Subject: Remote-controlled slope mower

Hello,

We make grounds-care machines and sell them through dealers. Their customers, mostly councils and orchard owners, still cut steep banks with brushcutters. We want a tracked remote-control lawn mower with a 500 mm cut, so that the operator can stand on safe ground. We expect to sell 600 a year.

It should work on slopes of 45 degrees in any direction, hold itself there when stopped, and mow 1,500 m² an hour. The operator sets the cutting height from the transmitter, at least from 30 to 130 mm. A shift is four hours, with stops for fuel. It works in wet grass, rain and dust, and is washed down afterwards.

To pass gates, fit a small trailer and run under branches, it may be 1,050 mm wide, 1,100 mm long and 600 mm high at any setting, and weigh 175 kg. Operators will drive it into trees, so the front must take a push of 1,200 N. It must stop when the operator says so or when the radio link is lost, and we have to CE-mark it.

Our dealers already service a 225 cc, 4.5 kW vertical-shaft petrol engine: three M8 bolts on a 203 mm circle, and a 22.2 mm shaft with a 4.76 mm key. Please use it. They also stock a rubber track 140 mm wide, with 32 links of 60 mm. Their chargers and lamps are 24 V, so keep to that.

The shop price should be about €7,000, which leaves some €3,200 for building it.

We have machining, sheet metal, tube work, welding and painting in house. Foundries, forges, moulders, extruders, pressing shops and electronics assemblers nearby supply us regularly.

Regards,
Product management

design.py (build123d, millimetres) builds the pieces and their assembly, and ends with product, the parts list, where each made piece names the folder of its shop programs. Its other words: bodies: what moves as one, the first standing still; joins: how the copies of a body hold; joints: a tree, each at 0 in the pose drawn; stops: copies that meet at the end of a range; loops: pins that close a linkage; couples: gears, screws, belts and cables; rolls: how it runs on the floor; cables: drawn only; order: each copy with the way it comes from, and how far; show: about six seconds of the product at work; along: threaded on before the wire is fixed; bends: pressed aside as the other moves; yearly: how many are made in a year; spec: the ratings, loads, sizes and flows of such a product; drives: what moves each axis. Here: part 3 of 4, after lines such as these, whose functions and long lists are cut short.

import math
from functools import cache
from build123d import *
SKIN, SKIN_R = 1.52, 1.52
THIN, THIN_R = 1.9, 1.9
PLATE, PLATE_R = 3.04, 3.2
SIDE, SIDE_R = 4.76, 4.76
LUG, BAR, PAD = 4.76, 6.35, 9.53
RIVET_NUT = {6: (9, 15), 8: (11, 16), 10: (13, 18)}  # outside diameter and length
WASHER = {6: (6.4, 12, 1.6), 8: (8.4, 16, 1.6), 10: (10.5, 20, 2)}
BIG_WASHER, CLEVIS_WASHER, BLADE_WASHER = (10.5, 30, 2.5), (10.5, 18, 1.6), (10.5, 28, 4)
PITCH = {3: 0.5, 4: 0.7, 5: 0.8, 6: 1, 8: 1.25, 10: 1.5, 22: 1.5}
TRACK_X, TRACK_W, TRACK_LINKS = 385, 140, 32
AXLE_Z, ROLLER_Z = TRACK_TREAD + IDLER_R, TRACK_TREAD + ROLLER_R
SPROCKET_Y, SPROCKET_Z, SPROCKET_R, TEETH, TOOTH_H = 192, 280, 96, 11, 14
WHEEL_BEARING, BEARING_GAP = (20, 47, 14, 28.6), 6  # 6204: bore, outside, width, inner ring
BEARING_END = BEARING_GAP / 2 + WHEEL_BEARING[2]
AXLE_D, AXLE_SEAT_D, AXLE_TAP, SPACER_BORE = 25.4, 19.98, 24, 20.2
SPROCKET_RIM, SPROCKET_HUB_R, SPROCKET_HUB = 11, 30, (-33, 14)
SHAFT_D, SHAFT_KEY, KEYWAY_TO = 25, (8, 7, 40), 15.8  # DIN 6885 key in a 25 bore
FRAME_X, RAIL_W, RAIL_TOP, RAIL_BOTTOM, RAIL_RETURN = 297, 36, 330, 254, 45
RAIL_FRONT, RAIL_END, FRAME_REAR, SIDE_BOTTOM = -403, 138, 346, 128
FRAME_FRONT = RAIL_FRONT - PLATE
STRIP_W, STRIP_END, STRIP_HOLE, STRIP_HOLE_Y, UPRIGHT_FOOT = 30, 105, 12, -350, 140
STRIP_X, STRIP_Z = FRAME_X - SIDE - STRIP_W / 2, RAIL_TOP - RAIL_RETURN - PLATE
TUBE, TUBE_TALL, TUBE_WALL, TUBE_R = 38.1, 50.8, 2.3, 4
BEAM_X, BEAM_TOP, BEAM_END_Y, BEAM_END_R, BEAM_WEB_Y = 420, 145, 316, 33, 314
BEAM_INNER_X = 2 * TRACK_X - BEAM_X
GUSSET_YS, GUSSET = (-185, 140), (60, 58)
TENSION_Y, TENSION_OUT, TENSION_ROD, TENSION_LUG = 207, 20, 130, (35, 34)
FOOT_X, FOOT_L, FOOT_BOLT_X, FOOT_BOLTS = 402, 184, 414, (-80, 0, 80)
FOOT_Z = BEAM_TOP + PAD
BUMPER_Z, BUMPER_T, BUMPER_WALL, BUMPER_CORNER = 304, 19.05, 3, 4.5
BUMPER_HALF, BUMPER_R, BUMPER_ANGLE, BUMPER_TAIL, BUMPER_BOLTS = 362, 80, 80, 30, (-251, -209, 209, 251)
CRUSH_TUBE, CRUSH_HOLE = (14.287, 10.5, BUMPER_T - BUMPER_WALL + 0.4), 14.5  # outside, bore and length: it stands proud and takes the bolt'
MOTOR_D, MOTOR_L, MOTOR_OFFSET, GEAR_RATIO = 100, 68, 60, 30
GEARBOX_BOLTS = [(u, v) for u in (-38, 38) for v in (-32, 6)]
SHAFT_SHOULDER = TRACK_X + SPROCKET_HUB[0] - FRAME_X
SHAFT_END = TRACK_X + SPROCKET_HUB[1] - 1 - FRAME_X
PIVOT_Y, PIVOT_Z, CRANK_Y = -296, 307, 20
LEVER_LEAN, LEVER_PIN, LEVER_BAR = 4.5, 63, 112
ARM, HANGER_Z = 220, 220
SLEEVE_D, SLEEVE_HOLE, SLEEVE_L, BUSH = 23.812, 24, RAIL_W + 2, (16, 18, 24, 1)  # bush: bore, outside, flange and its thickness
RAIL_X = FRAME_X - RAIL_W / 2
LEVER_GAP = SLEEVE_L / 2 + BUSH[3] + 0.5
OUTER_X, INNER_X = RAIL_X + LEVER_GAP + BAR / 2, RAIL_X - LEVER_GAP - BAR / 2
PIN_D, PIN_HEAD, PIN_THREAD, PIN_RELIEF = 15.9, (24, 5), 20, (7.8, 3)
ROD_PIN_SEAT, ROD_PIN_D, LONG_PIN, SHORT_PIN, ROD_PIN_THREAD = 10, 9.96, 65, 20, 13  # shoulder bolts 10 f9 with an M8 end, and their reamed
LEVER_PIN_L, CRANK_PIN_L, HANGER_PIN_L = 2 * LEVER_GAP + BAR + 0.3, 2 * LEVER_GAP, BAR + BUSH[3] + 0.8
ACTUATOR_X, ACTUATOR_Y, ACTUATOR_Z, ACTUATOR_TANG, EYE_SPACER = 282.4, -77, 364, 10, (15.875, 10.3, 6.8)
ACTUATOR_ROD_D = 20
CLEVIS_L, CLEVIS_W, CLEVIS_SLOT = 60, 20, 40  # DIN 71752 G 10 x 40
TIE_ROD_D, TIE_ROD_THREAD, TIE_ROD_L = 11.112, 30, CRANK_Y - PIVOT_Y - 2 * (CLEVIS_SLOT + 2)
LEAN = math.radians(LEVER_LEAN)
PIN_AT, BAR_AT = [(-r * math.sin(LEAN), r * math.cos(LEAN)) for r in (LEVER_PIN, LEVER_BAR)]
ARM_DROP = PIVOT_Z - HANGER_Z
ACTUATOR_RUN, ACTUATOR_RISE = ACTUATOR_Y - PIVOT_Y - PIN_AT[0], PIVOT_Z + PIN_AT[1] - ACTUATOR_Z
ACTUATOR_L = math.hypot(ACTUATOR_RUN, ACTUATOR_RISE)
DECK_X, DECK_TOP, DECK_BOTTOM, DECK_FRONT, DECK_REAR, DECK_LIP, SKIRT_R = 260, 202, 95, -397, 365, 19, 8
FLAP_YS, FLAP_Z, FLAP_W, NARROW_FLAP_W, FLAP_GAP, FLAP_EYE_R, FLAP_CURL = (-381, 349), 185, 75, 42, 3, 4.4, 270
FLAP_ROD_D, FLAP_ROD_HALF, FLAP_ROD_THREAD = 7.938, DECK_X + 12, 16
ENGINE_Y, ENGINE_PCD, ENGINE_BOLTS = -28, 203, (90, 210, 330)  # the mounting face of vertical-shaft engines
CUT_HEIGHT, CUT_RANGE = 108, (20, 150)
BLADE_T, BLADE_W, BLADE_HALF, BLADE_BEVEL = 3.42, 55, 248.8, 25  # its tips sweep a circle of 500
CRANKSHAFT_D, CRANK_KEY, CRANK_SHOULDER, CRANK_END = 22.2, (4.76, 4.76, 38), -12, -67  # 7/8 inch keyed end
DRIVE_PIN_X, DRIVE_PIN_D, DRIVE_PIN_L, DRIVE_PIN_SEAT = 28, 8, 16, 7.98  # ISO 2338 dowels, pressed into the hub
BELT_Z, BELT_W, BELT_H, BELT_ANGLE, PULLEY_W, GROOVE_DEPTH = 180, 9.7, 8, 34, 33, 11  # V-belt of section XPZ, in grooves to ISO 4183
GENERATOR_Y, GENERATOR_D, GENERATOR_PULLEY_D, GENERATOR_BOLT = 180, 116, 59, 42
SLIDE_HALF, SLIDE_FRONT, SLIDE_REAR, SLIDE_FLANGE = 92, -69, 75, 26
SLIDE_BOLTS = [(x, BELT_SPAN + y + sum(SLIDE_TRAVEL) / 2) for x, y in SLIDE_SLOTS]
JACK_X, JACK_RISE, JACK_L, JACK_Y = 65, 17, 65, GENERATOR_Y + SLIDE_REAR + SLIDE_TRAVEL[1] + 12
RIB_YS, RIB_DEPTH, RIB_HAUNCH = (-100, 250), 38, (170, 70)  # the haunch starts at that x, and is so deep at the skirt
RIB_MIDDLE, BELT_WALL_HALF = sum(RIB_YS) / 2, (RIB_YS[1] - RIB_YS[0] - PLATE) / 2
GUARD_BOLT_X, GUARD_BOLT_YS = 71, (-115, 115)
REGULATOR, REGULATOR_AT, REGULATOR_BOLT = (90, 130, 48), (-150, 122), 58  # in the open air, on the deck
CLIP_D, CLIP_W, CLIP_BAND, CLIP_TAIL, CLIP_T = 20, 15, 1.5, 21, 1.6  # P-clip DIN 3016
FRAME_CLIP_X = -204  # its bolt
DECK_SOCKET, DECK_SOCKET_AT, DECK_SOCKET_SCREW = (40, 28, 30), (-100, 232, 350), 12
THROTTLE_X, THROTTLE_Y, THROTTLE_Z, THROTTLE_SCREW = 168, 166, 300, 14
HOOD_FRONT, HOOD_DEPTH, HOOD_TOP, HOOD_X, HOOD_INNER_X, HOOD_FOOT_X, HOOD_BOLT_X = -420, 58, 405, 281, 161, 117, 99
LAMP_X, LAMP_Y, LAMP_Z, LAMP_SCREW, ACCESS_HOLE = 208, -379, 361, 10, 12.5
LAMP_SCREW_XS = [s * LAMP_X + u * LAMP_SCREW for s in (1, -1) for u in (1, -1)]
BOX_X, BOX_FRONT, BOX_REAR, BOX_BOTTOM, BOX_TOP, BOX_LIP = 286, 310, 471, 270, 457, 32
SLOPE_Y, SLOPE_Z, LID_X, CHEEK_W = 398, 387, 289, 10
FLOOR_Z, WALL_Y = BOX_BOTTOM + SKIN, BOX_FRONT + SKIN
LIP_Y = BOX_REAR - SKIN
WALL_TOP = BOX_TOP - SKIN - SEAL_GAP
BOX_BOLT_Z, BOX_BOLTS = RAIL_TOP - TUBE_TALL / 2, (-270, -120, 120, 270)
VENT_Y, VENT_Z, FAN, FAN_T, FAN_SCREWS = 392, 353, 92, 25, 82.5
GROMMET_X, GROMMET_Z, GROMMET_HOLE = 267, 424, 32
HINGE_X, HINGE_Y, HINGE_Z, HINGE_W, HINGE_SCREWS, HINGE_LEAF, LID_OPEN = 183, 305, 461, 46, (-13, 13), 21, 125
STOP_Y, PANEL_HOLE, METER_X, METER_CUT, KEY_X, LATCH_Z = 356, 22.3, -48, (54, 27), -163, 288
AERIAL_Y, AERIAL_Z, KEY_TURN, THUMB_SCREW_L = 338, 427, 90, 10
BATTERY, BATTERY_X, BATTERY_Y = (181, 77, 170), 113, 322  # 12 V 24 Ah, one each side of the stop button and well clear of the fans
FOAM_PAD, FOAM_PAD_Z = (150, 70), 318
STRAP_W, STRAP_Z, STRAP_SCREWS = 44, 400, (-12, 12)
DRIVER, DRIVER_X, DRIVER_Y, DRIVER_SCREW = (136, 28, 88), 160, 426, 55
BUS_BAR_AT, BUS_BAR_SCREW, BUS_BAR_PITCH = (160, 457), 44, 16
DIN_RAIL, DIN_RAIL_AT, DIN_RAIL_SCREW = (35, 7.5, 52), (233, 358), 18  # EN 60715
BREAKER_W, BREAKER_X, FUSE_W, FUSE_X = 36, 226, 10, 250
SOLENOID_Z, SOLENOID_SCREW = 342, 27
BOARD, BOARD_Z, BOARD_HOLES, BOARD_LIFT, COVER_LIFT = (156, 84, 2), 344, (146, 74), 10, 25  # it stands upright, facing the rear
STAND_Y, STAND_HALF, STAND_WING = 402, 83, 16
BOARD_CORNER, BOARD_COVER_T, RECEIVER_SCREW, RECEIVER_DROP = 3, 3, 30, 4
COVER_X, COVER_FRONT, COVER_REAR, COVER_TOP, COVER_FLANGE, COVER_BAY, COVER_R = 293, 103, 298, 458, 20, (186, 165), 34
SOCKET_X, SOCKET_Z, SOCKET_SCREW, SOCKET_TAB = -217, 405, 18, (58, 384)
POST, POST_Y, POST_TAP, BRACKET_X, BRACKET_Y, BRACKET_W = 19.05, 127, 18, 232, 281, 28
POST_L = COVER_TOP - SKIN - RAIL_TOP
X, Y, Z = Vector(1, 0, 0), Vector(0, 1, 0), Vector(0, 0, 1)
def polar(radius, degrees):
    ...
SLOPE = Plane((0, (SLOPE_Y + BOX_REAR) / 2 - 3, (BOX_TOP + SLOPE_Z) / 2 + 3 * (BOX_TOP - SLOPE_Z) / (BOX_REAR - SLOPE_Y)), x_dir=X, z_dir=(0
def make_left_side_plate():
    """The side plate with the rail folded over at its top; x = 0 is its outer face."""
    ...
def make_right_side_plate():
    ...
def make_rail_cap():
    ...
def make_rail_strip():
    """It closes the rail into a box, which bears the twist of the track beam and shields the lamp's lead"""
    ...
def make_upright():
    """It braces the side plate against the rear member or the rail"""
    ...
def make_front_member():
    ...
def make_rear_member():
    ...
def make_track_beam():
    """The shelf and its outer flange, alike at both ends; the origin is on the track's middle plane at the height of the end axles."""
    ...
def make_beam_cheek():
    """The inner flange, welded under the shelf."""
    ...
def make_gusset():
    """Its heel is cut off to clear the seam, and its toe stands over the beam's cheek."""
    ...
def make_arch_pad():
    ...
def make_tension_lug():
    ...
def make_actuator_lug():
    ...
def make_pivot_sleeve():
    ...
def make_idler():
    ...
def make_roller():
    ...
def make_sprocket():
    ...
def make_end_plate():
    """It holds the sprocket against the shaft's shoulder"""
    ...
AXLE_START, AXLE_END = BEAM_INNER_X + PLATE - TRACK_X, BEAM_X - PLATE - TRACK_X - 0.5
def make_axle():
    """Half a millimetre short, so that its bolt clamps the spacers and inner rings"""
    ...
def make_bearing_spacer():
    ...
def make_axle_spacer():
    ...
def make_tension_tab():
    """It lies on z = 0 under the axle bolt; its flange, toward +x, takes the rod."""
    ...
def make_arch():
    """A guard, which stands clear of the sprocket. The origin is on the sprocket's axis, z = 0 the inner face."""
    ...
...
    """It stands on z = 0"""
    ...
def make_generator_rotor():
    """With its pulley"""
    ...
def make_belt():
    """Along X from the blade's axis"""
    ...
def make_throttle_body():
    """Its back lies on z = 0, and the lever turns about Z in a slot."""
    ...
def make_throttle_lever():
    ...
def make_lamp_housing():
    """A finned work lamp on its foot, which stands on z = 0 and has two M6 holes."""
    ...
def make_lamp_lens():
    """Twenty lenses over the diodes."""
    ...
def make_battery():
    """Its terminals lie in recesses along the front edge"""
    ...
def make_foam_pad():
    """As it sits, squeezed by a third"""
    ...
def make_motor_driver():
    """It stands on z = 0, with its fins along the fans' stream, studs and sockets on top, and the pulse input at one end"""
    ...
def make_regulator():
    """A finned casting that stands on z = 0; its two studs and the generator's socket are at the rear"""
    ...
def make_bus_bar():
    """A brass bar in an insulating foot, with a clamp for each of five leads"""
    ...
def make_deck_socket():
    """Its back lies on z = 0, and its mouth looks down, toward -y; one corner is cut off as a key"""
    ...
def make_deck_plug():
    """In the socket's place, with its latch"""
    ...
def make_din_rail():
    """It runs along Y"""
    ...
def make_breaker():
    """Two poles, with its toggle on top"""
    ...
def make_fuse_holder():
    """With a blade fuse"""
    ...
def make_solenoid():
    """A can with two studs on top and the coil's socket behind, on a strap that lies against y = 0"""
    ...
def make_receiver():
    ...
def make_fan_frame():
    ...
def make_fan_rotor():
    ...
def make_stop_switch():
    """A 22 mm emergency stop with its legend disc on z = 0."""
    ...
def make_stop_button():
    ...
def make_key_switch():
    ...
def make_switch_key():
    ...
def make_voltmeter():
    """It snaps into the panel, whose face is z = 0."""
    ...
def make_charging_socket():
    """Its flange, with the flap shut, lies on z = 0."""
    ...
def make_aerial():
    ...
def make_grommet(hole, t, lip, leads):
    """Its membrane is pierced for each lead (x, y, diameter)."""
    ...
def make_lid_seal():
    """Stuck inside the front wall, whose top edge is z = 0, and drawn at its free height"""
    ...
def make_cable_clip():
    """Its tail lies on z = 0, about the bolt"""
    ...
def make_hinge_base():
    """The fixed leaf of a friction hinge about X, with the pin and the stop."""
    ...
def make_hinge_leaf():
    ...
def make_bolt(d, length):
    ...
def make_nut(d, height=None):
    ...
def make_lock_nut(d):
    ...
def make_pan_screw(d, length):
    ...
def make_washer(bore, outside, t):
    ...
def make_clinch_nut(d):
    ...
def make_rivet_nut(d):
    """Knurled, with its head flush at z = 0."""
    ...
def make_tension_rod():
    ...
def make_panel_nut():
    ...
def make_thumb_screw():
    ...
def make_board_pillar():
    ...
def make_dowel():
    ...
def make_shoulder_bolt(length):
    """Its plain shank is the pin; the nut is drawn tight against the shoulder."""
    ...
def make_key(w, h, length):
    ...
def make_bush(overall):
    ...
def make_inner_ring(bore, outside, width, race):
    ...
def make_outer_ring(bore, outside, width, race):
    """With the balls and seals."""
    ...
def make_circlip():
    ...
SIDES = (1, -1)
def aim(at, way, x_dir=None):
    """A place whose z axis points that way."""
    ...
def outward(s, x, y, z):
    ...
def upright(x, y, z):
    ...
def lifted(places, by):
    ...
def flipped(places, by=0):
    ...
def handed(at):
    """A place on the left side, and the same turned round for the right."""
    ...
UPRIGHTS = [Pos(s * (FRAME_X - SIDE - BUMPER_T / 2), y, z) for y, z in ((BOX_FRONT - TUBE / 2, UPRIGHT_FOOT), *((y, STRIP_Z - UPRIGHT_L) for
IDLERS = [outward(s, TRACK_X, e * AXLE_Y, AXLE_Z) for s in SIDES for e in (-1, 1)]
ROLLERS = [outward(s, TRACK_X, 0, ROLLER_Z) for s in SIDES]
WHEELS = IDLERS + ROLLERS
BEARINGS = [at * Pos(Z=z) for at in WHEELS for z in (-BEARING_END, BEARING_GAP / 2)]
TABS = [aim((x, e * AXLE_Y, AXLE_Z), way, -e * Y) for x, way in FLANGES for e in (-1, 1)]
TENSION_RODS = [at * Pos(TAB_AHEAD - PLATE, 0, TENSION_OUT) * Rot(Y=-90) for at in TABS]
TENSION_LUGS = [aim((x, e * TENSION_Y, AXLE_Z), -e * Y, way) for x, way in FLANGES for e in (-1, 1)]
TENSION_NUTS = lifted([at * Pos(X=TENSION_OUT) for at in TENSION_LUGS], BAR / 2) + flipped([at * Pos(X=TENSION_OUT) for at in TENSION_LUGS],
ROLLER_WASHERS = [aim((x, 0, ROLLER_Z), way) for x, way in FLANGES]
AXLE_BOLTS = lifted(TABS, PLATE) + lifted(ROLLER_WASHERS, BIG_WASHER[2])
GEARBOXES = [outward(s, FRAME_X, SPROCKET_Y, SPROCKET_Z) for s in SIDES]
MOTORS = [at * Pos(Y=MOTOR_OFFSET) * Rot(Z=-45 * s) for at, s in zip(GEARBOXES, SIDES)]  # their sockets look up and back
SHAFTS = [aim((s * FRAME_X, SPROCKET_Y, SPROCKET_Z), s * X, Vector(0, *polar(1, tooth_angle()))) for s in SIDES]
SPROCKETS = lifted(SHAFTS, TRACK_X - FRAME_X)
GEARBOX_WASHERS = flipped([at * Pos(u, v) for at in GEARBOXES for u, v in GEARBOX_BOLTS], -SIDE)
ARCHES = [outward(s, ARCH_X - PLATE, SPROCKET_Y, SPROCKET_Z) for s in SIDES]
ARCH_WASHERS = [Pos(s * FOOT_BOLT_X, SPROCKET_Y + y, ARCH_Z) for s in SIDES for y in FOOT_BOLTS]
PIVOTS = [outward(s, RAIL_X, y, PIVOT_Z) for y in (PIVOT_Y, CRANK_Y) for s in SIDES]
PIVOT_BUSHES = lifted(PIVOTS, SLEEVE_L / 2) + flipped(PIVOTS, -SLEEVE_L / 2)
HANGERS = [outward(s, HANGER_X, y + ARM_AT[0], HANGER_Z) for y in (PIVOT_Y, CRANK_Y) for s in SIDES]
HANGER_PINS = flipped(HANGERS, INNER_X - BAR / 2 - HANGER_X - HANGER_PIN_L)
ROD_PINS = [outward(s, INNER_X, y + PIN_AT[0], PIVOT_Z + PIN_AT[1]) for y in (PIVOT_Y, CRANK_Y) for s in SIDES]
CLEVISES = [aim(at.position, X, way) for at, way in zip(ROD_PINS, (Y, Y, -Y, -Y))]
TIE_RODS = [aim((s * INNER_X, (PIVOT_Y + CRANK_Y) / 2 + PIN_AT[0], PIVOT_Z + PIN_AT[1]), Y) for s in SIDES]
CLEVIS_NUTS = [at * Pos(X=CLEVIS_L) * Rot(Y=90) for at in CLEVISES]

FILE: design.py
CLEVIS_WASHERS = [at * Pos(Z=z) for at in ROD_PINS for z in (BAR / 2 + 0.1, -BAR / 2 - 0.1 - CLEVIS_WASHER[2])]
LEVER_BOLTS = flipped(ROD_PINS[:2], -CLEVIS_W / 2 - 0.2 - WASHER[10][2])
LEVER_WASHERS = lifted(LEVER_BOLTS, -WASHER[10][2]) + lifted(LEVER_BOLTS, -LONG_PIN)
CLEVIS_BOLTS = lifted(ROD_PINS[2:], CLEVIS_W / 2)
ACTUATORS = [Pos(s * ACTUATOR_X, ACTUATOR_Y, ACTUATOR_Z) * Rot(X=-math.degrees(math.atan2(ACTUATOR_RISE, ACTUATOR_RUN))) for s in SIDES]
ACTUATOR_LUG_X = (SHORT_PIN - LUG) / 2
ACTUATOR_PINS = [outward(s, ACTUATOR_X, ACTUATOR_Y, ACTUATOR_Z) for s in SIDES]
EYE_SPACERS = [at * Pos(Z=ACTUATOR_X - INNER_X + way * ((ACTUATOR_ROD_D + EYE_SPACER[2]) / 2 + 0.15) - EYE_SPACER[2] / 2) for at in ROD_PINS[:2] for way in (1, -1)]
ENGINE = Pos(0, ENGINE_Y, DECK_TOP)
UNDER_DECK = DECK_TOP - PLATE
BELT_WALLS = handed((0, RIB_MIDDLE, UNDER_DECK))
GENERATOR = Pos(0, GENERATOR_Y, DECK_TOP + PLATE)
SLIDE_NUTS = [ENGINE * Pos(x, y) for x, y in SLIDE_BOLTS]
JACK, *JACK_NUTS = [aim((JACK_X, y, DECK_TOP + JACK_RISE), way) for y, way in ((GENERATOR_Y + SLIDE_REAR - PLATE, -Y), (GENERATOR_Y + SLIDE_REAR, Y), (JACK_Y, -Y), (JACK_Y + LUG, Y))]
DECK_WASHERS = flipped([ENGINE * Pos(*polar(ENGINE_PCD / 2, a)) for a in ENGINE_BOLTS] + [GENERATOR * Pos(X=s * GENERATOR_BOLT) for s in SIDES], -PLATE)
GUARD_NUTS = [at * Pos(GUARD_BOLT_X, y, PLATE - RIB_DEPTH) for at in BELT_WALLS for y in GUARD_BOLT_YS]
REGULATOR_PLACE = Pos(*REGULATOR_AT, DECK_TOP)
REGULATOR_BOLTS = [REGULATOR_PLACE * Pos(0, s * REGULATOR_BOLT, 5) for s in SIDES]
REGULATOR_NUTS = flipped(REGULATOR_BOLTS, -5 - PLATE)
HARNESS = aim(DECK_SOCKET_AT, -X, -Y)
HARNESS_BOLTS = flipped([HARNESS * Pos(X=s * DECK_SOCKET_SCREW) for s in SIDES], -LUG)
BLADE = Pos(0, ENGINE_Y, CUT_HEIGHT)
FLAP_START = -(6 * (FLAP_W + FLAP_GAP) + NARROW_FLAP_W) / 2
FLAPS = [Pos(FLAP_START + FLAP_W / 2 + k * (FLAP_W + FLAP_GAP), y, FLAP_Z) * Rot(Z=turn) for y, turn in zip(FLAP_YS, (0, 180)) for k in range(6)]
NARROW_FLAPS = [Pos(-FLAP_START - NARROW_FLAP_W / 2, y, FLAP_Z) * Rot(Z=turn) for y, turn in zip(FLAP_YS, (0, 180))]
FLAP_NUTS = [outward(s, DECK_X, y, FLAP_Z) for y in FLAP_YS for s in SIDES]
THROTTLE = outward(-1, -THROTTLE_X, THROTTLE_Y, THROTTLE_Z)
THROTTLE_SCREWS = flipped([THROTTLE * Pos(X=s * THROTTLE_SCREW) for s in SIDES], -LUG)
BUMPER_NUTS = [aim((x, FRAME_FRONT, BUMPER_Z), -Y) for x in BUMPER_BOLTS]
FRAME_NUTS = [Pos(s * HOOD_BOLT_X, FRAME_FRONT + TUBE / 2, RAIL_TOP) for s in SIDES] + [aim((x, BOX_FRONT, BOX_BOLT_Z), Y) for x in BOX_BOLTS]
FRAME_WASHERS = lifted(FRAME_NUTS[:2], THIN) + lifted(FRAME_NUTS[2:], SKIN)
LAMPS = [Pos(s * LAMP_X, LAMP_Y, RAIL_TOP) for s in SIDES]
LAMP_SCREWS = [aim((x, LAMP_Y, RAIL_TOP - TUBE_WALL), -Z) for x in LAMP_SCREW_XS]
CLIP = aim((FRAME_CLIP_X, BOX_FRONT - TUBE, BOX_BOLT_Z), -Y)
POSTS = [Pos(s * RAIL_X, POST_Y, RAIL_TOP) for s in SIDES]
COVER_NUTS = flipped([Pos(s * BRACKET_X, BRACKET_Y, COVER_TOP - SKIN - THIN) for s in SIDES])
COVER_BOLTS = lifted(POSTS, POST_L + SKIN) + flipped(COVER_NUTS, -SKIN - THIN)
SOCKET = aim((SOCKET_X, COVER_FRONT, SOCKET_Z), -Y)
SOCKET_SCREWS = [SOCKET * Pos(s * SOCKET_SCREW, 0, 3) for s in SIDES]
FANS = [aim((x, VENT_Y, VENT_Z), -X) for x in (BOX_X, FAN_T - BOX_X)]  # both blow the same way, through the box
FAN_SCREW_PLACES = [outward(s, BOX_X + SKIN, VENT_Y, VENT_Z) * Pos(u * FAN_SCREWS / 2, v * FAN_SCREWS / 2) for s in SIDES for u in SIDES for v in SIDES]
GROMMETS = [aim((s * GROMMET_X, BOX_FRONT, GROMMET_Z), Y) for s in SIDES]
# Leads through the grommets: outward and up from the middle, and diameter
SIDE_LEADS = {"motor": (3, -8, 10), "sensors": (-7, -8.5, 5), "actuator": (3.5, 10.5, 5), "lamp": (11.5, -1.5, 4)}
HARNESS_LEADS = {"plus": (-9.5, -1, 7), "minus": (-1, 1.5, 7), "socket plus": (-7.5, 7.5, 3), "socket minus": (-3.5, 10.5, 3), "engine": (6, 3, 4), "servo": (10, 6.5, 4)}
GROMMET_LEADS = [[(s * out, -up, d) for out, up, d in leads.values()] for s, leads in ((1, SIDE_LEADS), (-1, SIDE_LEADS | HARNESS_LEADS))]
HINGES = [Pos(s * HINGE_X, HINGE_Y, HINGE_Z) for s in SIDES]
WALL_NUTS = [aim((x, WALL_Y, HINGE_Z - HINGE_LEAF), Y) for x in HINGE_XS]
HINGE_NUTS = [aim((x, HINGE_Y + HINGE_LEAF, BOX_TOP - SKIN), -Z) for x in HINGE_XS]
BATTERIES = [Pos(s * BATTERY_X, BATTERY_Y, FLOOR_Z) for s in SIDES]
STRAP_NUTS = [aim((x, WALL_Y + THIN, STRAP_Z), Y) for x in STRAP_XS]
SOLENOID_NUTS = [aim((x, WALL_Y + 2, SOLENOID_Z), Y) for x in SOLENOID_XS]
FLOOR_SCREW_PLACES = [aim((x, y, BOX_BOTTOM), -Z) for x, y in FLOOR_SCREWS]

DIN_RAIL_NUTS = [Pos(x, y, FLOOR_Z + 1) for x, y in DIN_RAIL_SCREWS]
DRIVERS = handed((DRIVER_X, DRIVER_Y, FLOOR_Z))
STANDOFFS = [aim((x, STAND_Y, z), Y) for x, z in BOARD_POSTS]
BOARD_PLACE = aim((0, STAND_Y + BOARD_LIFT, BOARD_Z), Y)
BOARD_COVER = BOARD_PLACE * Pos(Z=BOARD[2] + COVER_LIFT)
RECEIVER = BOARD_COVER * Pos(0, RECEIVER_DROP, BOARD_COVER_T)
RECEIVER_SCREWS = flipped([RECEIVER * Pos(X=s * RECEIVER_SCREW) for s in SIDES], -BOARD_COVER_T)
STOP = Pos(0, STOP_Y, BOX_TOP)
KEY_SWITCH = Location(SLOPE) * Pos(X=KEY_X)
AERIAL = outward(-1, BOX_X + SKIN, AERIAL_Y, AERIAL_Z)


def travel_to(height):
    """The actuators' travel from the pose as drawn to that height of cut."""
    turn = math.asin((ARM_DROP + CUT_HEIGHT - height) / ARM) - math.asin(ARM_DROP / ARM)
    pin = (PIVOT_Y + LEVER_PIN * math.sin(turn - LEAN), PIVOT_Z + LEVER_PIN * math.cos(turn - LEAN))
    return math.dist(pin, (ACTUATOR_Y, ACTUATOR_Z)) - ACTUATOR_L


def on_din_rail(x):
    return Pos(x, DIN_RAIL_AT[1], FLOOR_Z) * Rot(Z=90)


def copies(piece, places):
    return [at * piece for at in places]


if __name__ == "__main__":
    assembly = Compound(children=[
        Pos(X=FRAME_X) * make_left_side_plate(),  # Left side plate-1
        Pos(X=-FRAME_X) * make_right_side_plate(),  # Right side plate-1
        Pos(0, FRAME_FRONT + TUBE / 2, RAIL_TOP) * make_front_member(),  # Front member-1
        Pos(0, BOX_FRONT - TUBE / 2, RAIL_TOP) * make_rear_member(),  # Rear member-1
        *copies(make_rail_cap(), [aim((s * RAIL_X, RAIL_FRONT, RAIL_TOP), -Y) for s in SIDES]),  # Rail cap
        *copies(make_rail_strip(), [Pos(s * STRIP_X, 0, STRIP_Z) for s in SIDES]),  # Rail strip
        *copies(make_upright(), UPRIGHTS),  # Upright
        *copies(make_track_beam(), handed((TRACK_X, 0, AXLE_Z))),  # Track beam
        *copies(make_beam_cheek(), [upright(s * (BEAM_INNER_X + PLATE / 2), 0, AXLE_Z) for s in SIDES]),  # Beam cheek
        *copies(make_gusset(), [aim((s * FRAME_X, y, BEAM_TOP), -s * Y, s * X) for s in SIDES for y in GUSSET_YS]),  # Gusset
        *copies(make_arch_pad(), handed((FOOT_BOLT_X, SPROCKET_Y, BEAM_TOP))),  # Arch pad
        *copies(make_tension_lug(), TENSION_LUGS),  # Tension lug
        *copies(make_actuator_lug(), [at * Pos(Z=way * ACTUATOR_LUG_X) for at in ACTUATOR_PINS for way in (1, -1)]),  # Actuator lug
        *copies(make_pivot_sleeve(), lifted(PIVOTS, -SLEEVE_L / 2)),  # Pivot sleeve
        *copies(make_bush(17), PIVOT_BUSHES),  # Pivot bush
        *copies(make_rivet_nut(10), BUMPER_NUTS),  # Bumper rivet nut
        *copies(make_rivet_nut(8), FRAME_NUTS),  # Frame rivet nut
        CLIP * make_rivet_nut(6),  # Clip rivet nut-1
        *copies(make_grommet(STRIP_HOLE, PLATE, 0.8, [(0, 0, 4)]), [Pos(s * STRIP_X, STRIP_HOLE_Y, STRIP_Z) for s in SIDES]),  # Rail grommet

        *copies(make_track(), [Pos(X=s * TRACK_X) for s in SIDES]),  # Track
        *copies(make_idler(), IDLERS),  # Idler
        *copies(make_roller(), ROLLERS),  # Roller
        *copies(make_outer_ring(*WHEEL_BEARING), BEARINGS),  # Wheel bearing outer ring
        *copies(make_inner_ring(*WHEEL_BEARING), BEARINGS),  # Wheel bearing inner ring
        *copies(make_bearing_spacer(), lifted(WHEELS, -BEARING_GAP / 2)),  # Bearing spacer
        *copies(make_circlip(), lifted(WHEELS, BEARING_END)),  # Circlip
        *copies(make_axle(), WHEELS),  # Axle
        *copies(make_axle_spacer(), lifted(WHEELS, BEARING_END)),  # Axle spacer
        *copies(make_tension_tab(), TABS),  # Tension tab
        *copies(make_tension_rod(), TENSION_RODS),  # Tension rod
        *copies(make_nut(10), TENSION_NUTS),  # Tension nut
        *copies(make_washer(*BIG_WASHER), ROLLER_WASHERS),  # Roller washer
        *copies(make_bolt(10, 25), AXLE_BOLTS),  # Axle bolt

        *copies(make_gearbox_housing(), GEARBOXES),  # Gearbox housing
        *copies(make_gearbox_output(), SHAFTS),  # Gearbox output
        *copies(make_motor_stator(), MOTORS),  # Motor stator
        *copies(make_motor_rotor(), MOTORS),  # Motor rotor
        *copies(make_motor_brake(), lifted(MOTORS, -MOTOR_L)),  # Motor brake
        *copies(make_washer(*WASHER[8]), GEARBOX_WASHERS),  # Gearbox washer
        *copies(make_bolt(8, 20), lifted(GEARBOX_WASHERS, WASHER[8][2])),  # Gearbox bolt
        *copies(make_key(*SHAFT_KEY), [at * Plane((SHAFT_D / 2 - 4, 0, SHAFT_SHOULDER + 3 + SHAFT_KEY[2] / 2), Z, X).location for at in SHAFTS]),  # Sprocket key
        *copies(make_sprocket(), SPROCKETS),  # Sprocket
        *copies(make_end_plate(), lifted(SPROCKETS, SPROCKET_HUB[1])),  # End plate
        *copies(make_bolt(10, 30), lifted(SPROCKETS, SPROCKET_HUB[1] + BAR)),  # Sprocket bolt
        *copies(make_arch(), ARCHES),  # Arch
        *copies(make_arch_band(), ARCHES),  # Arch band
        *copies(make_arch_foot(), handed((FOOT_BOLT_X, SPROCKET_Y, FOOT_Z))),  # Arch foot
        *copies(make_washer(*WASHER[8]), ARCH_WASHERS),  # Arch washer
        *copies(make_bolt(8, 16), lifted(ARCH_WASHERS, WASHER[8][2])),  # Arch bolt

        Pos(0, PIVOT_Y + BAR_AT[0], PIVOT_Z + BAR_AT[1]) * make_cross_bar(),  # Cross bar-1
        *copies(make_outer_lever(), [upright(s * OUTER_X, PIVOT_Y, PIVOT_Z) for s in SIDES]),  # Outer lever
        *copies(make_inner_lever(), [upright(s * INNER_X, PIVOT_Y, PIVOT_Z) for s in SIDES]),  # Inner lever
        *copies(make_rear_crank(), [upright(s * INNER_X, CRANK_Y, PIVOT_Z) for s in SIDES]),  # Rear crank
        *copies(make_lever_pin(), lifted(PIVOTS[:2], LEVER_PIN_L - LEVER_GAP)),  # Lever pin
        *copies(make_crank_pin(), lifted(PIVOTS[2:], CRANK_PIN_L - LEVER_GAP)),  # Crank pin
        *copies(make_lock_nut(10), flipped(PIVOTS, -LEVER_GAP - BAR)),  # Pivot nut
        *copies(make_bush(6), lifted(HANGERS, BAR / 2)),  # Hanger bush
        *copies(make_hanger_pin(), HANGER_PINS),  # Hanger pin
        *copies(make_lock_nut(10), flipped(HANGER_PINS, -HANGER_PIN_L - BAR)),  # Hanger nut
        *copies(make_tie_rod(), TIE_RODS),  # Tie rod
        *copies(make_clevis(), CLEVISES),  # Clevis
        *copies(make_nut(10, 5), CLEVIS_NUTS),  # Clevis lock nut
        *copies(make_washer(*CLEVIS_WASHER), CLEVIS_WASHERS),  # Clevis washer
        *copies(make_shoulder_bolt(LONG_PIN), LEVER_BOLTS),  # Lever bolt
        *copies(make_washer(*WASHER[10]), LEVER_WASHERS),  # Lever washer
        *copies(make_shoulder_bolt(SHORT_PIN), CLEVIS_BOLTS),  # Clevis bolt
        *copies(make_lock_nut(8), flipped(LEVER_BOLTS, -LONG_PIN) + flipped(CLEVIS_BOLTS, -SHORT_PIN)),  # Clevis nut
        *copies(make_eye_spacer(), EYE_SPACERS),  # Eye spacer
        *copies(make_actuator_drive(), ACTUATORS),  # Actuator drive
        *copies(make_actuator_conduit(), ACTUATORS),  # Actuator conduit
        *copies(make_actuator_tube(), ACTUATORS),  # Actuator tube
        *copies(make_actuator_rod(), [at * Pos(Y=-ACTUATOR_L) for at in ACTUATORS]),  # Actuator rod
        *copies(make_shoulder_bolt(SHORT_PIN), flipped(ACTUATOR_PINS, -SHORT_PIN / 2)),  # Actuator bolt
        *copies(make_lock_nut(8), lifted(ACTUATOR_PINS, SHORT_PIN / 2)),  # Actuator nut

        ENGINE * make_deck(),  # Deck-1
        *copies(make_deck_rib(), [aim((0, y, UNDER_DECK), -Y) for y in RIB_YS]),  # Deck rib
        *copies(make_belt_wall(), BELT_WALLS),  # Belt wall
        *copies(make_side_rib(), [at * Rot(X=90) for at in BELT_WALLS]),  # Side rib
        *copies(make_hanger_lug(), HANGERS),  # Hanger lug
        THROTTLE * Pos(Z=-LUG) * make_throttle_bracket(),  # Throttle bracket-1
        HARNESS * Pos(Z=-LUG) * make_cable_post(),  # Cable post-1
        HARNESS * make_deck_socket(),  # Deck socket-1
        HARNESS * make_deck_plug(),  # Deck plug-1
        *copies(make_bolt(5, 12), HARNESS_BOLTS),  # Deck socket bolt
        CLIP * make_cable_clip(),  # Cable clip-1
        CLIP * Pos(Z=CLIP_T) * make_bolt(6, 16),  # Clip bolt-1
        THROTTLE * make_throttle_body(),  # Throttle body-1
        THROTTLE * make_throttle_lever(),  # Throttle lever-1
        *copies(make_bolt(5, 12), THROTTLE_SCREWS),  # Throttle bolt
        ENGINE * make_crankcase(),  # Engine crankcase-1
        ENGINE * make_crankshaft(),  # Engine crankshaft-1
        ENGINE * make_rocker_cover(),  # Engine rocker cover-1
        ENGINE * make_muffler(),  # Engine muffler-1
        ENGINE * make_air_cleaner(),  # Engine air cleaner-1
        ENGINE * make_cowl(),  # Engine cowl-1
        ENGINE * make_grille(),  # Engine grille-1
        ENGINE * make_spine(),  # Engine spine-1
        ENGINE * make_fuel_tank(),  # Engine fuel tank-1
        ENGINE * Location(OIL_CAP) * make_oil_cap(),  # Engine oil cap-1
        GENERATOR * Pos(Z=-PLATE) * make_generator_slide(),  # Generator slide-1
        *copies(make_rivet_nut(8), SLIDE_NUTS),  # Slide rivet nut
        *copies(make_washer(*WASHER[8]), lifted(SLIDE_NUTS, PLATE)),  # Slide washer
        *copies(make_bolt(8, 20), lifted(SLIDE_NUTS, PLATE + WASHER[8][2])),  # Slide bolt
        JACK_NUTS[1] * Pos(Z=-LUG / 2) * make_jack_lug(),  # Jack lug-1
        *copies(make_nut(6), JACK_NUTS),  # Jack nut
        JACK * make_bolt(6, JACK_L),  # Jack bolt-1
        GENERATOR * make_generator_stator(),  # Generator stator-1
        GENERATOR * make_generator_rotor(),  # Generator rotor-1
        *copies(make_washer(*WASHER[8]), DECK_WASHERS),  # Deck washer
        *copies(make_bolt(8, 20), lifted(DECK_WASHERS, WASHER[8][2])),  # Deck bolt
        Pos(0, ENGINE_Y, BELT_Z) * Rot(Z=90) * make_belt(),  # Belt-1
        Pos(0, RIB_MIDDLE, UNDER_DECK - RIB_DEPTH - THIN) * make_belt_guard(),  # Belt guard-1
        *copies(make_clinch_nut(6), GUARD_NUTS),  # Guard nut
        *copies(make_bolt(6, 10), flipped(GUARD_NUTS, -PLATE - THIN)),  # Guard bolt
        REGULATOR_PLACE * make_regulator(),  # Regulator-1
        *copies(make_clinch_nut(6), REGULATOR_NUTS),  # Regulator nut
        *copies(make_bolt(6, 12), REGULATOR_BOLTS),  # Regulator bolt
        ENGINE * Plane((CRANKSHAFT_D / 2 - 2.6, 0, CRANK_END + 8 + CRANK_KEY[2] / 2), Z, X).location * make_key(*CRANK_KEY),  # Crankshaft key-1
        BLADE * Pos(Z=BLADE_T) * make_blade_hub(),  # Blade hub-1
        BLADE * Pos(Z=BLADE_T) * make_hub_plug(),  # Hub plug-1
        *copies(make_dowel(), [BLADE * Pos(s * DRIVE_PIN_X, 0, -1) for s in SIDES]),  # Drive pin
        BLADE * make_blade(),  # Blade-1
        BLADE * Rot(X=180) * make_washer(*BLADE_WASHER),  # Blade washer-1
        BLADE * Rot(X=180) * Pos(Z=BLADE_WASHER[2]) * make_bolt(10, 50),  # Blade bolt-1
        *copies(make_flap_rod(), [upright(0, y, FLAP_Z) for y in FLAP_YS]),  # Flap rod
        *copies(make_flap(), FLAPS),  # Flap
        *copies(make_narrow_flap(), NARROW_FLAPS),  # Narrow flap
        *copies(make_lock_nut(8), FLAP_NUTS),  # Flap rod nut

        Pos(0, FRAME_FRONT - BUMPER_T / 2, BUMPER_Z) * make_bumper(),  # Bumper-1
        *copies(make_crush_tube(), lifted(BUMPER_NUTS, BUMPER_WALL)),  # Crush tube
        *copies(make_washer(*WASHER[10]), lifted(BUMPER_NUTS, BUMPER_WALL + CRUSH_TUBE[2])),  # Bumper washer
        *copies(make_bolt(10, 35), lifted(BUMPER_NUTS, BUMPER_WALL + CRUSH_TUBE[2] + WASHER[10][2])),  # Bumper bolt
        Pos(0, HOOD_FRONT + THIN, RAIL_TOP) * make_hood_strip(),  # Hood strip-1
        *copies(make_hood_face(), [at * Rot(X=90) for at in handed((HOOD_X, HOOD_FRONT + THIN / 2, HOOD_TOP))]),  # Hood face
        *copies(make_washer(*WASHER[8]), FRAME_WASHERS),  # Frame washer
        *copies(make_bolt(8, 16), lifted(FRAME_WASHERS, WASHER[8][2])),  # Frame bolt
        *copies(make_lamp_housing(), LAMPS),  # Lamp housing
        *copies(make_lamp_lens(), [aim((s * LAMP_X, HOOD_FRONT + 10, LAMP_Z + 1), -Y) for s in SIDES]),  # Lamp lens
        *copies(make_pan_screw(6, 12), LAMP_SCREWS),  # Lamp screw
        *copies(make_post(), POSTS),  # Post
        *copies(make_bolt(6, 16), flipped(POSTS, -SIDE)),  # Post bolt
        Pos(0, COVER_FRONT, COVER_TOP) * make_top_cover(),  # Top cover-1
        *copies(make_washer(*WASHER[6]), COVER_BOLTS),  # Cover washer
        *copies(make_bolt(6, 12), lifted(COVER_BOLTS, WASHER[6][2])),  # Cover bolt
        SOCKET * make_charging_socket(),  # Charging socket-1
        *copies(make_pan_screw(4, 12), SOCKET_SCREWS),  # Socket screw
        *copies(make_lock_nut(4), flipped(SOCKET_SCREWS, -3 - SKIN)),  # Socket nut

        Pos(BOX) * make_box_tray(),  # Box tray-1
        upright(BOX_X + SKIN / 2, BOX_FRONT, BOX_BOTTOM) * make_left_end_wall(),  # Left end wall-1
        upright(-BOX_X - SKIN / 2, BOX_FRONT, BOX_BOTTOM) * make_right_end_wall(),  # Right end wall-1
        *copies(make_cover_bracket(), [Pos(s * BRACKET_X, BOX_FRONT, COVER_TOP - SKIN) for s in SIDES]),  # Cover bracket
        *copies(make_battery_fence(), BATTERIES),  # Battery fence
        Pos(0, STAND_Y, FLOOR_Z) * make_board_stand(),  # Board stand-1
        *copies(make_clinch_nut(6), COVER_NUTS),  # Cover nut
        aim((0, LIP_Y - SKIN, LATCH_Z), -Y) * make_clinch_nut(6),  # Latch nut-1
        *copies(make_clinch_nut(5), WALL_NUTS),  # Wall nut
        GROMMETS[0] * make_grommet(GROMMET_HOLE, SKIN, 2, GROMMET_LEADS[0]),  # Grommet-1
        GROMMETS[1] * make_grommet(GROMMET_HOLE, SKIN, 2, GROMMET_LEADS[1]),  # Harness grommet-1
        Pos(0, BOX_FRONT, WALL_TOP) * make_lid_seal(),  # Lid seal-1
        *copies(make_fan_frame(), FANS),  # Fan frame
        *copies(make_fan_rotor(), FANS),  # Fan rotor
        *copies(make_pan_screw(4.8, 13), FAN_SCREW_PLACES),  # Fan screw
        AERIAL * make_aerial(),  # Aerial-1
        *copies(make_nut(10, 5), flipped([AERIAL], -SKIN)),  # Aerial nut
        *copies(make_foam_pad(), [Pos(s * BATTERY_X, WALL_Y, FOAM_PAD_Z) for s in SIDES]),  # Foam pad
        *copies(make_battery(), BATTERIES),  # Battery
        *copies(make_battery_strap(), [Pos(s * BATTERY_X, WALL_Y, FLOOR_Z + BATTERY[2]) for s in SIDES]),  # Battery strap
        *copies(make_clinch_nut(5), STRAP_NUTS),  # Strap nut
        *copies(make_pan_screw(5, 8), flipped(STRAP_NUTS, -THIN - SKIN)),  # Strap screw
        *copies(make_motor_driver(), DRIVERS),  # Motor driver
        Pos(*BUS_BAR_AT, FLOOR_Z) * make_bus_bar(),  # Bus bar-1
        on_din_rail(DIN_RAIL_AT[0]) * make_din_rail(),  # DIN rail-1
        *copies(make_pan_screw(4, 10), flipped(DIN_RAIL_NUTS, -1 - SKIN)),  # DIN rail screw
        *copies(make_lock_nut(4), DIN_RAIL_NUTS),  # DIN rail nut
        on_din_rail(BREAKER_X) * make_breaker(),  # Breaker-1
        on_din_rail(FUSE_X) * make_fuse_holder(),  # Fuse holder-1
        *copies(make_pan_screw(4, 8), FLOOR_SCREW_PLACES),  # Floor screw
        Pos(0, WALL_Y, SOLENOID_Z) * make_solenoid(),  # Solenoid-1
        *copies(make_pan_screw(5, 10), flipped(SOLENOID_NUTS, -2 - SKIN)),  # Solenoid screw
        *copies(make_lock_nut(5), SOLENOID_NUTS),  # Solenoid nut
        *copies(make_washer(3, 4.2, BOARD_LIFT), STANDOFFS),  # Standoff
        BOARD_PLACE * make_relay_board(),  # Relay board-1
        *copies(make_board_pillar(), lifted(STANDOFFS, BOARD_LIFT + BOARD[2])),  # Board pillar
        BOARD_COVER * make_board_cover(),  # Board cover-1
        *copies(make_pan_screw(3, 8), lifted(STANDOFFS, BOARD_LIFT + BOARD[2] + COVER_LIFT + BOARD_COVER_T)),  # Board cover screw
        RECEIVER * make_receiver(),  # Receiver-1
        *copies(make_pan_screw(3, 10), RECEIVER_SCREWS),  # Receiver screw

        Pos(BOX) * make_lid(),  # Lid-1
        *copies(make_lid_cheek(), [upright(s * (LID_X + SKIN / 2), BOX_FRONT, BOX_BOTTOM) for s in SIDES]),  # Lid cheek

        *copies(make_hinge_base(), HINGES),  # Hinge base
        *copies(make_hinge_leaf(), HINGES),  # Hinge leaf
        *copies(make_lock_nut(5), HINGE_NUTS),  # Hinge nut
        *copies(make_pan_screw(5, 10), flipped(WALL_NUTS, -SKIN - 4)),  # Hinge screw
        aim((0, BOX_REAR, LATCH_Z), Y) * make_thumb_screw(),  # Thumb screw-1
        STOP * make_stop_switch(),  # Stop switch-1
        STOP * make_stop_button(),  # Stop button-1
        KEY_SWITCH * make_key_switch(),  # Key switch-1
        KEY_SWITCH * make_switch_key(),  # Switch key-1
        *copies(make_panel_nut(), flipped([STOP, KEY_SWITCH], -SKIN)),  # Panel nut
        Location(SLOPE) * Pos(X=METER_X) * make_voltmeter(),  # Voltmeter-1
    ])


# The product's description

BLUE, BLACK, YELLOW_ZINC, BRIGHT = "#1f35a0 paint", "black paint", "#c9a24f zinc steel", "zinc steel"
STEEL, SHEET, FREE_CUTTING = "mild steel S235", "steel DC01", "free-cutting steel 11SMnPb30"
GEAR_MOTOR = "brushless gear motor 24 V 750 W 3000 rpm with 30:1 spur gearbox, Hall sensors and 5 N m spring brake with release screws"
ACTUATOR = "linear actuator 24 V 50 W 1500 N, 50 mm stroke, self-locking, with limit switches set to 44 mm"
PETROL_ENGINE = "vertical-shaft petrol engine 225 cc 4.5 kW with electric starter, starter solenoid, throttle servo and spring-applied 5 N m flywheel brake with 24 V release magnet"
GENERATOR_UNIT = "permanent-magnet generator 28 V 1500 W with pulley"
CONNECTOR = "keyed heavy-duty connector with latch, 2 contacts 80 A and 6 contacts 10 A"
HINGE = "friction hinge 46 mm, 2 N m, with studs and a stop"


def made(finish, material=STEEL, **more):
    return {"material": material, "finish": finish, **more}


def bought(name, finish=None, material=None, grams=None, **more):
    return {"bought": name, **{k: v for k, v in (("finish", finish), ("material", material), ("grams", grams)) if v}, **more}


def thread(male, d, start, end):
    return {"male": male, "d": d, "pitch": PITCH[d], "from": list(start), "to": list(end)}


def tapped_up(d, places, depth):
    return [thread(False, d, (*p, 0), (*p, depth)) for p in places]


def pin_thread(length):
    return [thread(True, 10, (0, 0, -length - PIN_RELIEF[1]), (0, 0, -length - PIN_THREAD))]


def both_ends(d, half, length):
    return [thread(True, d, (0, 0, s * half), (0, 0, s * (half - length))) for s in SIDES]


def pair(half):
    return [(half, 0), (-half, 0)]


MADE = {
    **{name: made(BLUE) for name in ("Left side plate", "Right side plate", "Front member", "Rear member", "Rail cap", "Rail strip", "Upright", "Track beam", "Beam cheek", "Gusset", "Tension lug", "Actuator lug", "Pivot sleeve")},
    **{name: made(BLUE, SHEET) for name in ("Hood strip", "Hood face", "Top cover", "Cover bracket", "Box tray", "Battery fence", "Board stand", "Left end wall", "Right end wall", "Lid", "Lid cheek")},
    **{name: made(BLACK) for name in ("Arch", "Arch band", "Arch foot", "Cross bar", "Outer lever", "Inner lever", "Rear crank", "Bumper")},
    **{name: made(BLACK) for name in ("Deck", "Deck rib", "Side rib", "Belt wall", "Hanger lug", "Jack lug", "Throttle bracket", "Cable post", "Generator slide")},
    **{name: made(BLACK, SHEET) for name in ("Flap", "Narrow flap", "Belt guard", "Battery strap")},
    **{name: made(BRIGHT, FREE_CUTTING) for name in ("Bearing spacer", "Axle spacer", "Eye spacer", "Crush tube")},
    "Arch pad": made(BLUE, threads=tapped_up(8, [(0, y) for y in FOOT_BOLTS], PAD)),
    "Idler": made(BLACK, "cast iron"),
    "Roller": made(BLACK, "cast iron"),
    "Sprocket": made(BLACK, "ductile iron"),
    "Axle": made(BRIGHT, "steel C45", threads=[thread(False, 10, (0, 0, z), (0, 0, z + way * AXLE_TAP)) for z, way in ((AXLE_START, 1), (AXLE_END, -1))]),
    "End plate": made(BRIGHT),
    "Tension tab": made(YELLOW_ZINC),
    "Lever pin": made(BRIGHT, "steel C45", threads=pin_thread(LEVER_PIN_L)),
    "Crank pin": made(BRIGHT, "steel C45", threads=pin_thread(CRANK_PIN_L)),
    "Hanger pin": made(BRIGHT, "steel C45", threads=pin_thread(HANGER_PIN_L)),
    "Tie rod": made(BRIGHT, threads=both_ends(10, TIE_ROD_L / 2, TIE_ROD_THREAD)),
    "Flap rod": made(BRIGHT, threads=both_ends(8, FLAP_ROD_HALF, FLAP_ROD_THREAD)),
    "Blade": made("dark grey paint", "alloy steel 42CrMo4"),
    "Blade hub": made(BRIGHT, "steel C45"),
    "Hub plug": made(BRIGHT, "steel C45"),
    "Post": made(BLACK, threads=[thread(False, 6, (0, 0, z), (0, 0, z + way * POST_TAP)) for z, way in ((0, 1), (POST_L, -1))]),
    "Relay board": made("green", "FR4"),
    "Board cover": made("clear", "acrylic"),
}

BOUGHT = {
    "Track": bought("rubber track 140 x 60 x 32 with steel cords", "#2e2f31 rubber", "rubber", 9000),
    **{f"Wheel bearing {part} ring": bought("sealed ball bearing 6204-2RS", "steel", "steel", grams) for part, grams in (("outer", 78), ("inner", 28))},
    "Circlip": bought("circlip DIN 472 47 x 1.75", "blackened steel", "spring steel", 7, flexible=True),
    "Pivot bush": bought("flanged plain bush 16 x 18 x 17", "dark grey plastic", "acetal (POM)", 2),
    "Hanger bush": bought("flanged plain bush 16 x 18 x 6", "dark grey plastic", "acetal (POM)", 1),
    "Gearbox housing": bought(GEAR_MOTOR, "dark grey paint", "aluminium", 1200, threads=tapped_up(8, GEARBOX_BOLTS, 20)),
    "Gearbox output": bought(GEAR_MOTOR, "steel", "steel", 1300, threads=[thread(False, 10, (0, 0, SHAFT_END), (0, 0, SHAFT_END - 26))]),
    "Motor stator": bought(GEAR_MOTOR, BLACK, "steel", 2500),
    "Motor rotor": bought(GEAR_MOTOR, "steel", "steel", 1100),
    "Motor brake": bought(GEAR_MOTOR, "aluminium", "aluminium", 800),
    "Sprocket key": bought("parallel key DIN 6885 A 8 x 7 x 40", "steel", "steel", 17),
    "Crankshaft key": bought("parallel key 3/16 x 1 1/2 inch", "steel", "steel", 7),
    "Actuator drive": bought(ACTUATOR, "#8d897c paint", "aluminium", 620),
    "Actuator conduit": bought(ACTUATOR, "black plastic", "PA6", 10),
    "Actuator tube": bought(ACTUATOR, "aluminium", "aluminium", 220),
    "Actuator rod": bought(ACTUATOR, "stainless steel", "stainless steel", 160),
    "Clevis": bought("clevis DIN 71752 G 10 x 40", YELLOW_ZINC, "steel", 105, threads=[thread(False, 10, (CLEVIS_L, 0, 0), (CLEVIS_SLOT, 0, 0))]),
    "Engine crankcase": bought(PETROL_ENGINE, "aluminium", "aluminium", 9000, threads=tapped_up(8, [polar(ENGINE_PCD / 2, a) for a in ENGINE_BOLTS], 22)),
    "Engine crankshaft": bought(PETROL_ENGINE, "steel", "steel", 3600, threads=[thread(False, 10, (0, 0, CRANK_END), (0, 0, CRANK_END + 28))]),
    "Engine rocker cover": bought(PETROL_ENGINE, BRIGHT, "steel", 150),
    "Engine muffler": bought(PETROL_ENGINE, BLACK, "steel", 900),
    "Engine air cleaner": bought(PETROL_ENGINE, "black plastic", "PP", 400),
    "Engine cowl": bought(PETROL_ENGINE, "#3a3b3e plastic", "PP", 800),
    "Engine grille": bought(PETROL_ENGINE, "#4a4b4f plastic", "PP", 350),
    "Engine spine": bought(PETROL_ENGINE, "#4a4b4f plastic", "PP", 150),
    "Engine fuel tank": bought(PETROL_ENGINE, "black plastic", "HDPE", 350),
    "Engine oil cap": bought(PETROL_ENGINE, "#f0a81e plastic", "PA6", 25),
    "Generator stator": bought(GENERATOR_UNIT, "aluminium", "aluminium", 2300, threads=tapped_up(8, pair(GENERATOR_BOLT), 20)),
    "Generator rotor": bought(GENERATOR_UNIT, "steel", "steel", 1400),
    "Belt": bought("cogged V-belt XPZ 612", "black rubber", "rubber", 41),
    "Throttle body": bought("friction throttle lever", BRIGHT, "steel", 70, threads=tapped_up(5, pair(THROTTLE_SCREW), 9.5)),
    "Throttle lever": bought("friction throttle lever", "black plastic", "PA6", 45),
    "Lamp housing": bought("LED work lamp 24 V 20 W", BLACK, "aluminium", 230, threads=tapped_up(6, pair(LAMP_SCREW), 13)),
    "Lamp lens": bought("LED work lamp 24 V 20 W", "chrome", "PC", 15),
    "Battery": bought("sealed lead-acid battery 12 V 24 Ah", "#1f5a55 plastic", "ABS", 6600),
    "Foam pad": bought("self-adhesive foam pad 150 x 70 x 15", "white foam", "foam", 8),
    "Motor driver": bought("brushless motor driver 24 V 40 A, 80 A peak, with pulse input and brake output", "black anodised aluminium", "aluminium", 420, threads=tapped_up(4, pair(DRIVER_SCREW), 9)),
    "Regulator": bought("sealed rectifier and regulator 28 V 55 A on a finned heat sink", "aluminium", "aluminium", 750),
    "Bus bar": bought("five-way bus bar 160 A", "brass", "brass", 90, threads=tapped_up(4, pair(BUS_BAR_SCREW), 9)),
    "Deck socket": bought(CONNECTOR, "grey plastic", "PA6", 60, threads=tapped_up(5, pair(DECK_SOCKET_SCREW), 10)),
    "Deck plug": bought(CONNECTOR, "grey plastic", "PA6", 60),
    "DIN rail": bought("top-hat rail EN 60715, 35 x 7.5 x 52", BRIGHT, "steel", 20),
    "Breaker": bought("two-pole DC circuit breaker 100 A, curve C, for DIN rail", "white plastic", "PA6", 220),
    "Fuse holder": bought("blade fuse holder for DIN rail, with a fuse 10 A", "grey plastic", "PA6", 25),
    "Solenoid": bought("sealed solenoid contactor 24 V for continuous duty, 100 A and 200 A for a minute, with coil economiser: 1 A to pull in, 3 W to hold", YELLOW_ZINC, "steel", 230),
    "Receiver": bought("radio receiver 2.4 GHz, 8 channels, 5 V, with failsafe", "#2ea3d6 plastic", "ABS", 60, threads=tapped_up(3, pair(RECEIVER_SCREW), 8)),
    "Aerial": bought("panel aerial 2.4 GHz", "black plastic", "ABS", 30, threads=[thread(True, 10, (0, 0, 0), (0, 0, -10))]),
    "Fan frame": bought("brushless fan motor with impeller 92 x 25, 24 V 3 W", "black plastic", "PBT-GF30", 60),
    "Fan rotor": bought("brushless fan motor with impeller 92 x 25, 24 V 3 W", "black plastic", "PBT-GF30", 35),
    "Stop switch": bought("emergency stop switch 22 mm, 10 A, latching", "#f2d21c plastic", "PA6", 35, threads=[thread(True, 22, (0, 0, 0), (0, 0, -14))]),
    "Stop button": bought("emergency stop switch 22 mm, 10 A, latching", "#e0281e plastic", "PA6", 12),
    "Key switch": bought("key switch 22 mm, 10 A", "chrome", "zinc", 45, threads=[thread(True, 22, (0, 0, 0), (0, 0, -12))]),
    "Switch key": bought("key switch 22 mm, 10 A", "black plastic", "PA6", 12),
    "Panel nut": bought("panel nut M22 x 1.5", "black plastic", "PA6", 2, threads=tapped_up(22, [(0, 0)], 4)),
    "Voltmeter": bought("snap-in battery voltmeter 24 V", "black plastic", "ABS", 25),
    "Charging socket": bought("charging socket 24 V 10 A with flap", "#f08a1c plastic", "PA6", 22),
    **{name: bought(f"membrane grommet for a {GROMMET_HOLE} mm hole", "black rubber", "rubber", 5) for name in ("Grommet", "Harness grommet")},
    "Lid seal": bought("self-adhesive EPDM sponge P-seal 6 x 10", "black foam", "foam", 12),
    "Rail grommet": bought(f"grommet for a {STRIP_HOLE} mm hole", "black rubber", "rubber", 1),
    "Cable clip": bought("rubber-lined P-clip DIN 3016, 20 x 15", BRIGHT, "steel", 14),
    "Hinge base": bought(HINGE, BLACK, "zinc", 45),
    "Hinge leaf": bought(HINGE, BLACK, "zinc", 55, threads=[thread(True, 5, (u, HINGE_LEAF, BOX_TOP - HINGE_Z), (u, HINGE_LEAF, BOX_TOP - HINGE_Z - 9)) for u in HINGE_SCREWS]),
    "Thumb screw": bought("knurled thumb screw M6 x 10 with nylon patch", "blackened steel", "steel", 14, threads=[thread(True, 6, (0, 0, 0), (0, 0, -THUMB_SCREW_L))]),
    "Board pillar": bought("hexagon pillar M3 x 25, male and female", "brass", "brass", 5, threads=[thread(True, 3, (0, 0, 0), (0, 0, -6)), thread(False, 3, (0, 0, COVER_LIFT), (0, 0, COVER_LIFT - 8))]),
    **{name: bought(f"knurled rivet nut M{d}, flush head", YELLOW_ZINC, "steel", d - 3, threads=tapped_up(d, [(0, 0)], -RIVET_NUT[d][1])) for name, d in (("Bumper rivet nut", 10), ("Frame rivet nut", 8), ("Slide rivet nut", 8), ("Clip rivet nut", 6))},
    "Roller washer": bought("large washer DIN 9021 M10", BRIGHT, "steel", 12),
    "Blade washer": bought("hardened washer DIN 6340 M10", "blackened steel", "steel", 16),
    **{name: bought(f"hexagon shoulder bolt 10 f9 x {length}, M8, 10.9", YELLOW_ZINC, "steel", grams, threads=[thread(True, 8, (0, 0, -length), (0, 0, -length - ROD_PIN_THREAD))])
       for name, length, grams in (("Lever bolt", LONG_PIN, 56), ("Clevis bolt", SHORT_PIN, 28), ("Actuator bolt", SHORT_PIN, 28))},
    "Clevis washer": bought("small washer ISO 7092 M10", BRIGHT, "steel", 2),
    **{name: bought(size, YELLOW_ZINC) for size, names in {
        f"ROD M10x{TENSION_ROD}": ["Tension rod"], "ISO4032 M10": ["Tension nut"], "ISO4032 M6": ["Jack nut"], "ISO7040 M8": ["Flap rod nut", "Clevis nut", "Actuator nut"], "ISO4035 M10": ["Clevis lock nut", "Aerial nut"],
        "ISO4017 M10x25": ["Axle bolt"], "ISO4017 M10x30": ["Sprocket bolt"], "ISO4017 M10x35": ["Bumper bolt"], "ISO4017 M10x50": ["Blade bolt"], f"ISO4017 M6x{JACK_L}": ["Jack bolt"],
        "ISO4017 M8x20": ["Gearbox bolt", "Deck bolt", "Slide bolt"], "ISO4017 M8x16": ["Arch bolt", "Frame bolt"], "ISO4017 M6x16": ["Post bolt", "Clip bolt"], "ISO4017 M6x12": ["Cover bolt", "Regulator bolt"],
        "ISO4017 M6x10": ["Guard bolt"], "ISO4017 M5x12": ["Throttle bolt", "Deck socket bolt"], "ISO7089 M10": ["Bumper washer", "Lever washer"], "ISO7089 M6": ["Cover washer"],
        "ISO7089 M8": ["Gearbox washer", "Arch washer", "Deck washer", "Slide washer", "Frame washer"], "ISO7040 M10": ["Pivot nut", "Hanger nut"],
    }.items() for name in names},
    **{name: bought(size) for size, names in {
        "ISO7040 M5": ["Hinge nut", "Solenoid nut"], "ISO10511 M4": ["Socket nut", "DIN rail nut"], f"ISO2338 {DRIVE_PIN_D}x{DRIVE_PIN_L}": ["Drive pin"],
        "CLINCH M6": ["Guard nut", "Regulator nut", "Cover nut", "Latch nut"], "CLINCH M5": ["Strap nut", "Wall nut"], f"STANDOFF M3x{BOARD_LIFT}": ["Standoff"], "TAPPING 4.8x13": ["Fan screw"],
        "ISO7045 M6x12": ["Lamp screw"], "ISO7045 M5x10": ["Hinge screw", "Solenoid screw"], "ISO7045 M5x8": ["Strap screw"], "ISO7045 M4x12": ["Socket screw"],
        "ISO7045 M4x10": ["DIN rail screw"], "ISO7045 M4x8": ["Floor screw"], "ISO7045 M3x10": ["Receiver screw"], "ISO7045 M3x8": ["Board cover screw"],
    }.items() for name in names},
}
PIECES = {**{name: {"folder": name.lower().replace(" ", "_"), **piece} for name, piece in MADE.items()}, **BOUGHT}


def one(name, *numbers):
    """The copies of a piece with these numbers."""
    return [f"{name}-{n}" for n in numbers or (1,)]


def every(name, places):
    return one(name, *range(1, len(places) + 1))


def nth(n, *names):
    return [f"{name}-{n}" for name in names]


def put(names, way=None, travel=None):
    """A step of the assembly; without a travel, way lists several moves."""
    if way and not travel:
        return {"put": names, "path": [list(move) for move in way]}
    return {"put": names, **({"from": [round(v, 4) for v in way], "travel": travel} if way else {})}


def fit(name, places, travel, only=None, way=1):
    """Steps that bring copies in along their own z axes, those of one direction together."""
    steps = {}
    for n, at in enumerate(places, 1):
        if not only or n in only:
            steps.setdefault(tuple(round(way * v, 4) + 0 for v in at.z_axis.direction), []).append(f"{name}-{n}")
    return [put(names, direction, travel) for direction, names in steps.items()]


def group(name, steps, way=None, travel=None):
    return [{"group": name, "steps": steps}, put([f"@{name}"], way, travel)]


def joined(how, firsts, seconds):
    """Each of the firsts to the second beside it in the list; a single second takes them all."""
    return [[a, b, how] for a, b in zip(firsts, seconds * len(firsts) if len(seconds) == 1 else seconds)]


def twice(names):
    return [name for name in names for _ in range(2)]


def hinge(name, on, at, axis, **more):
    return {"name": name, "type": "hinge", "on": on, "moves": name, "at": list(at), "axis": list(axis), **more}


def slide(name, on, at, axis, travel, **more):
    return {**hinge(name, on, at, axis, range=travel, **more), "type": "slide"}


def loop(a, b, at):
    return {"between": [a, b], "at": list(at.position), "axis": list(X)}


HANDS = [(1, 1, "left"), (2, -1, "right")]  # number of the copy, sign of x, name
SIDE_PLATES, BEAMS = ["Left side plate-1", "Right side plate-1"], one("Track beam", 1, 2)
WHEEL_COPIES = every("Idler", IDLERS) + every("Roller", ROLLERS)
FLAP_COPIES = every("Flap", FLAPS) + every("Narrow flap", NARROW_FLAPS)
ENGINE_PARTS = nth(1, *(f"Engine {part}" for part in ("crankcase", "rocker cover", "muffler", "air cleaner", "cowl", "grille", "spine", "fuel tank", "oil cap")))
UNSCREWED = 360 * (THUMB_SCREW_L + 1) / PITCH[6]
STROKE = [round(travel_to(height), 1) for height in CUT_RANGE]
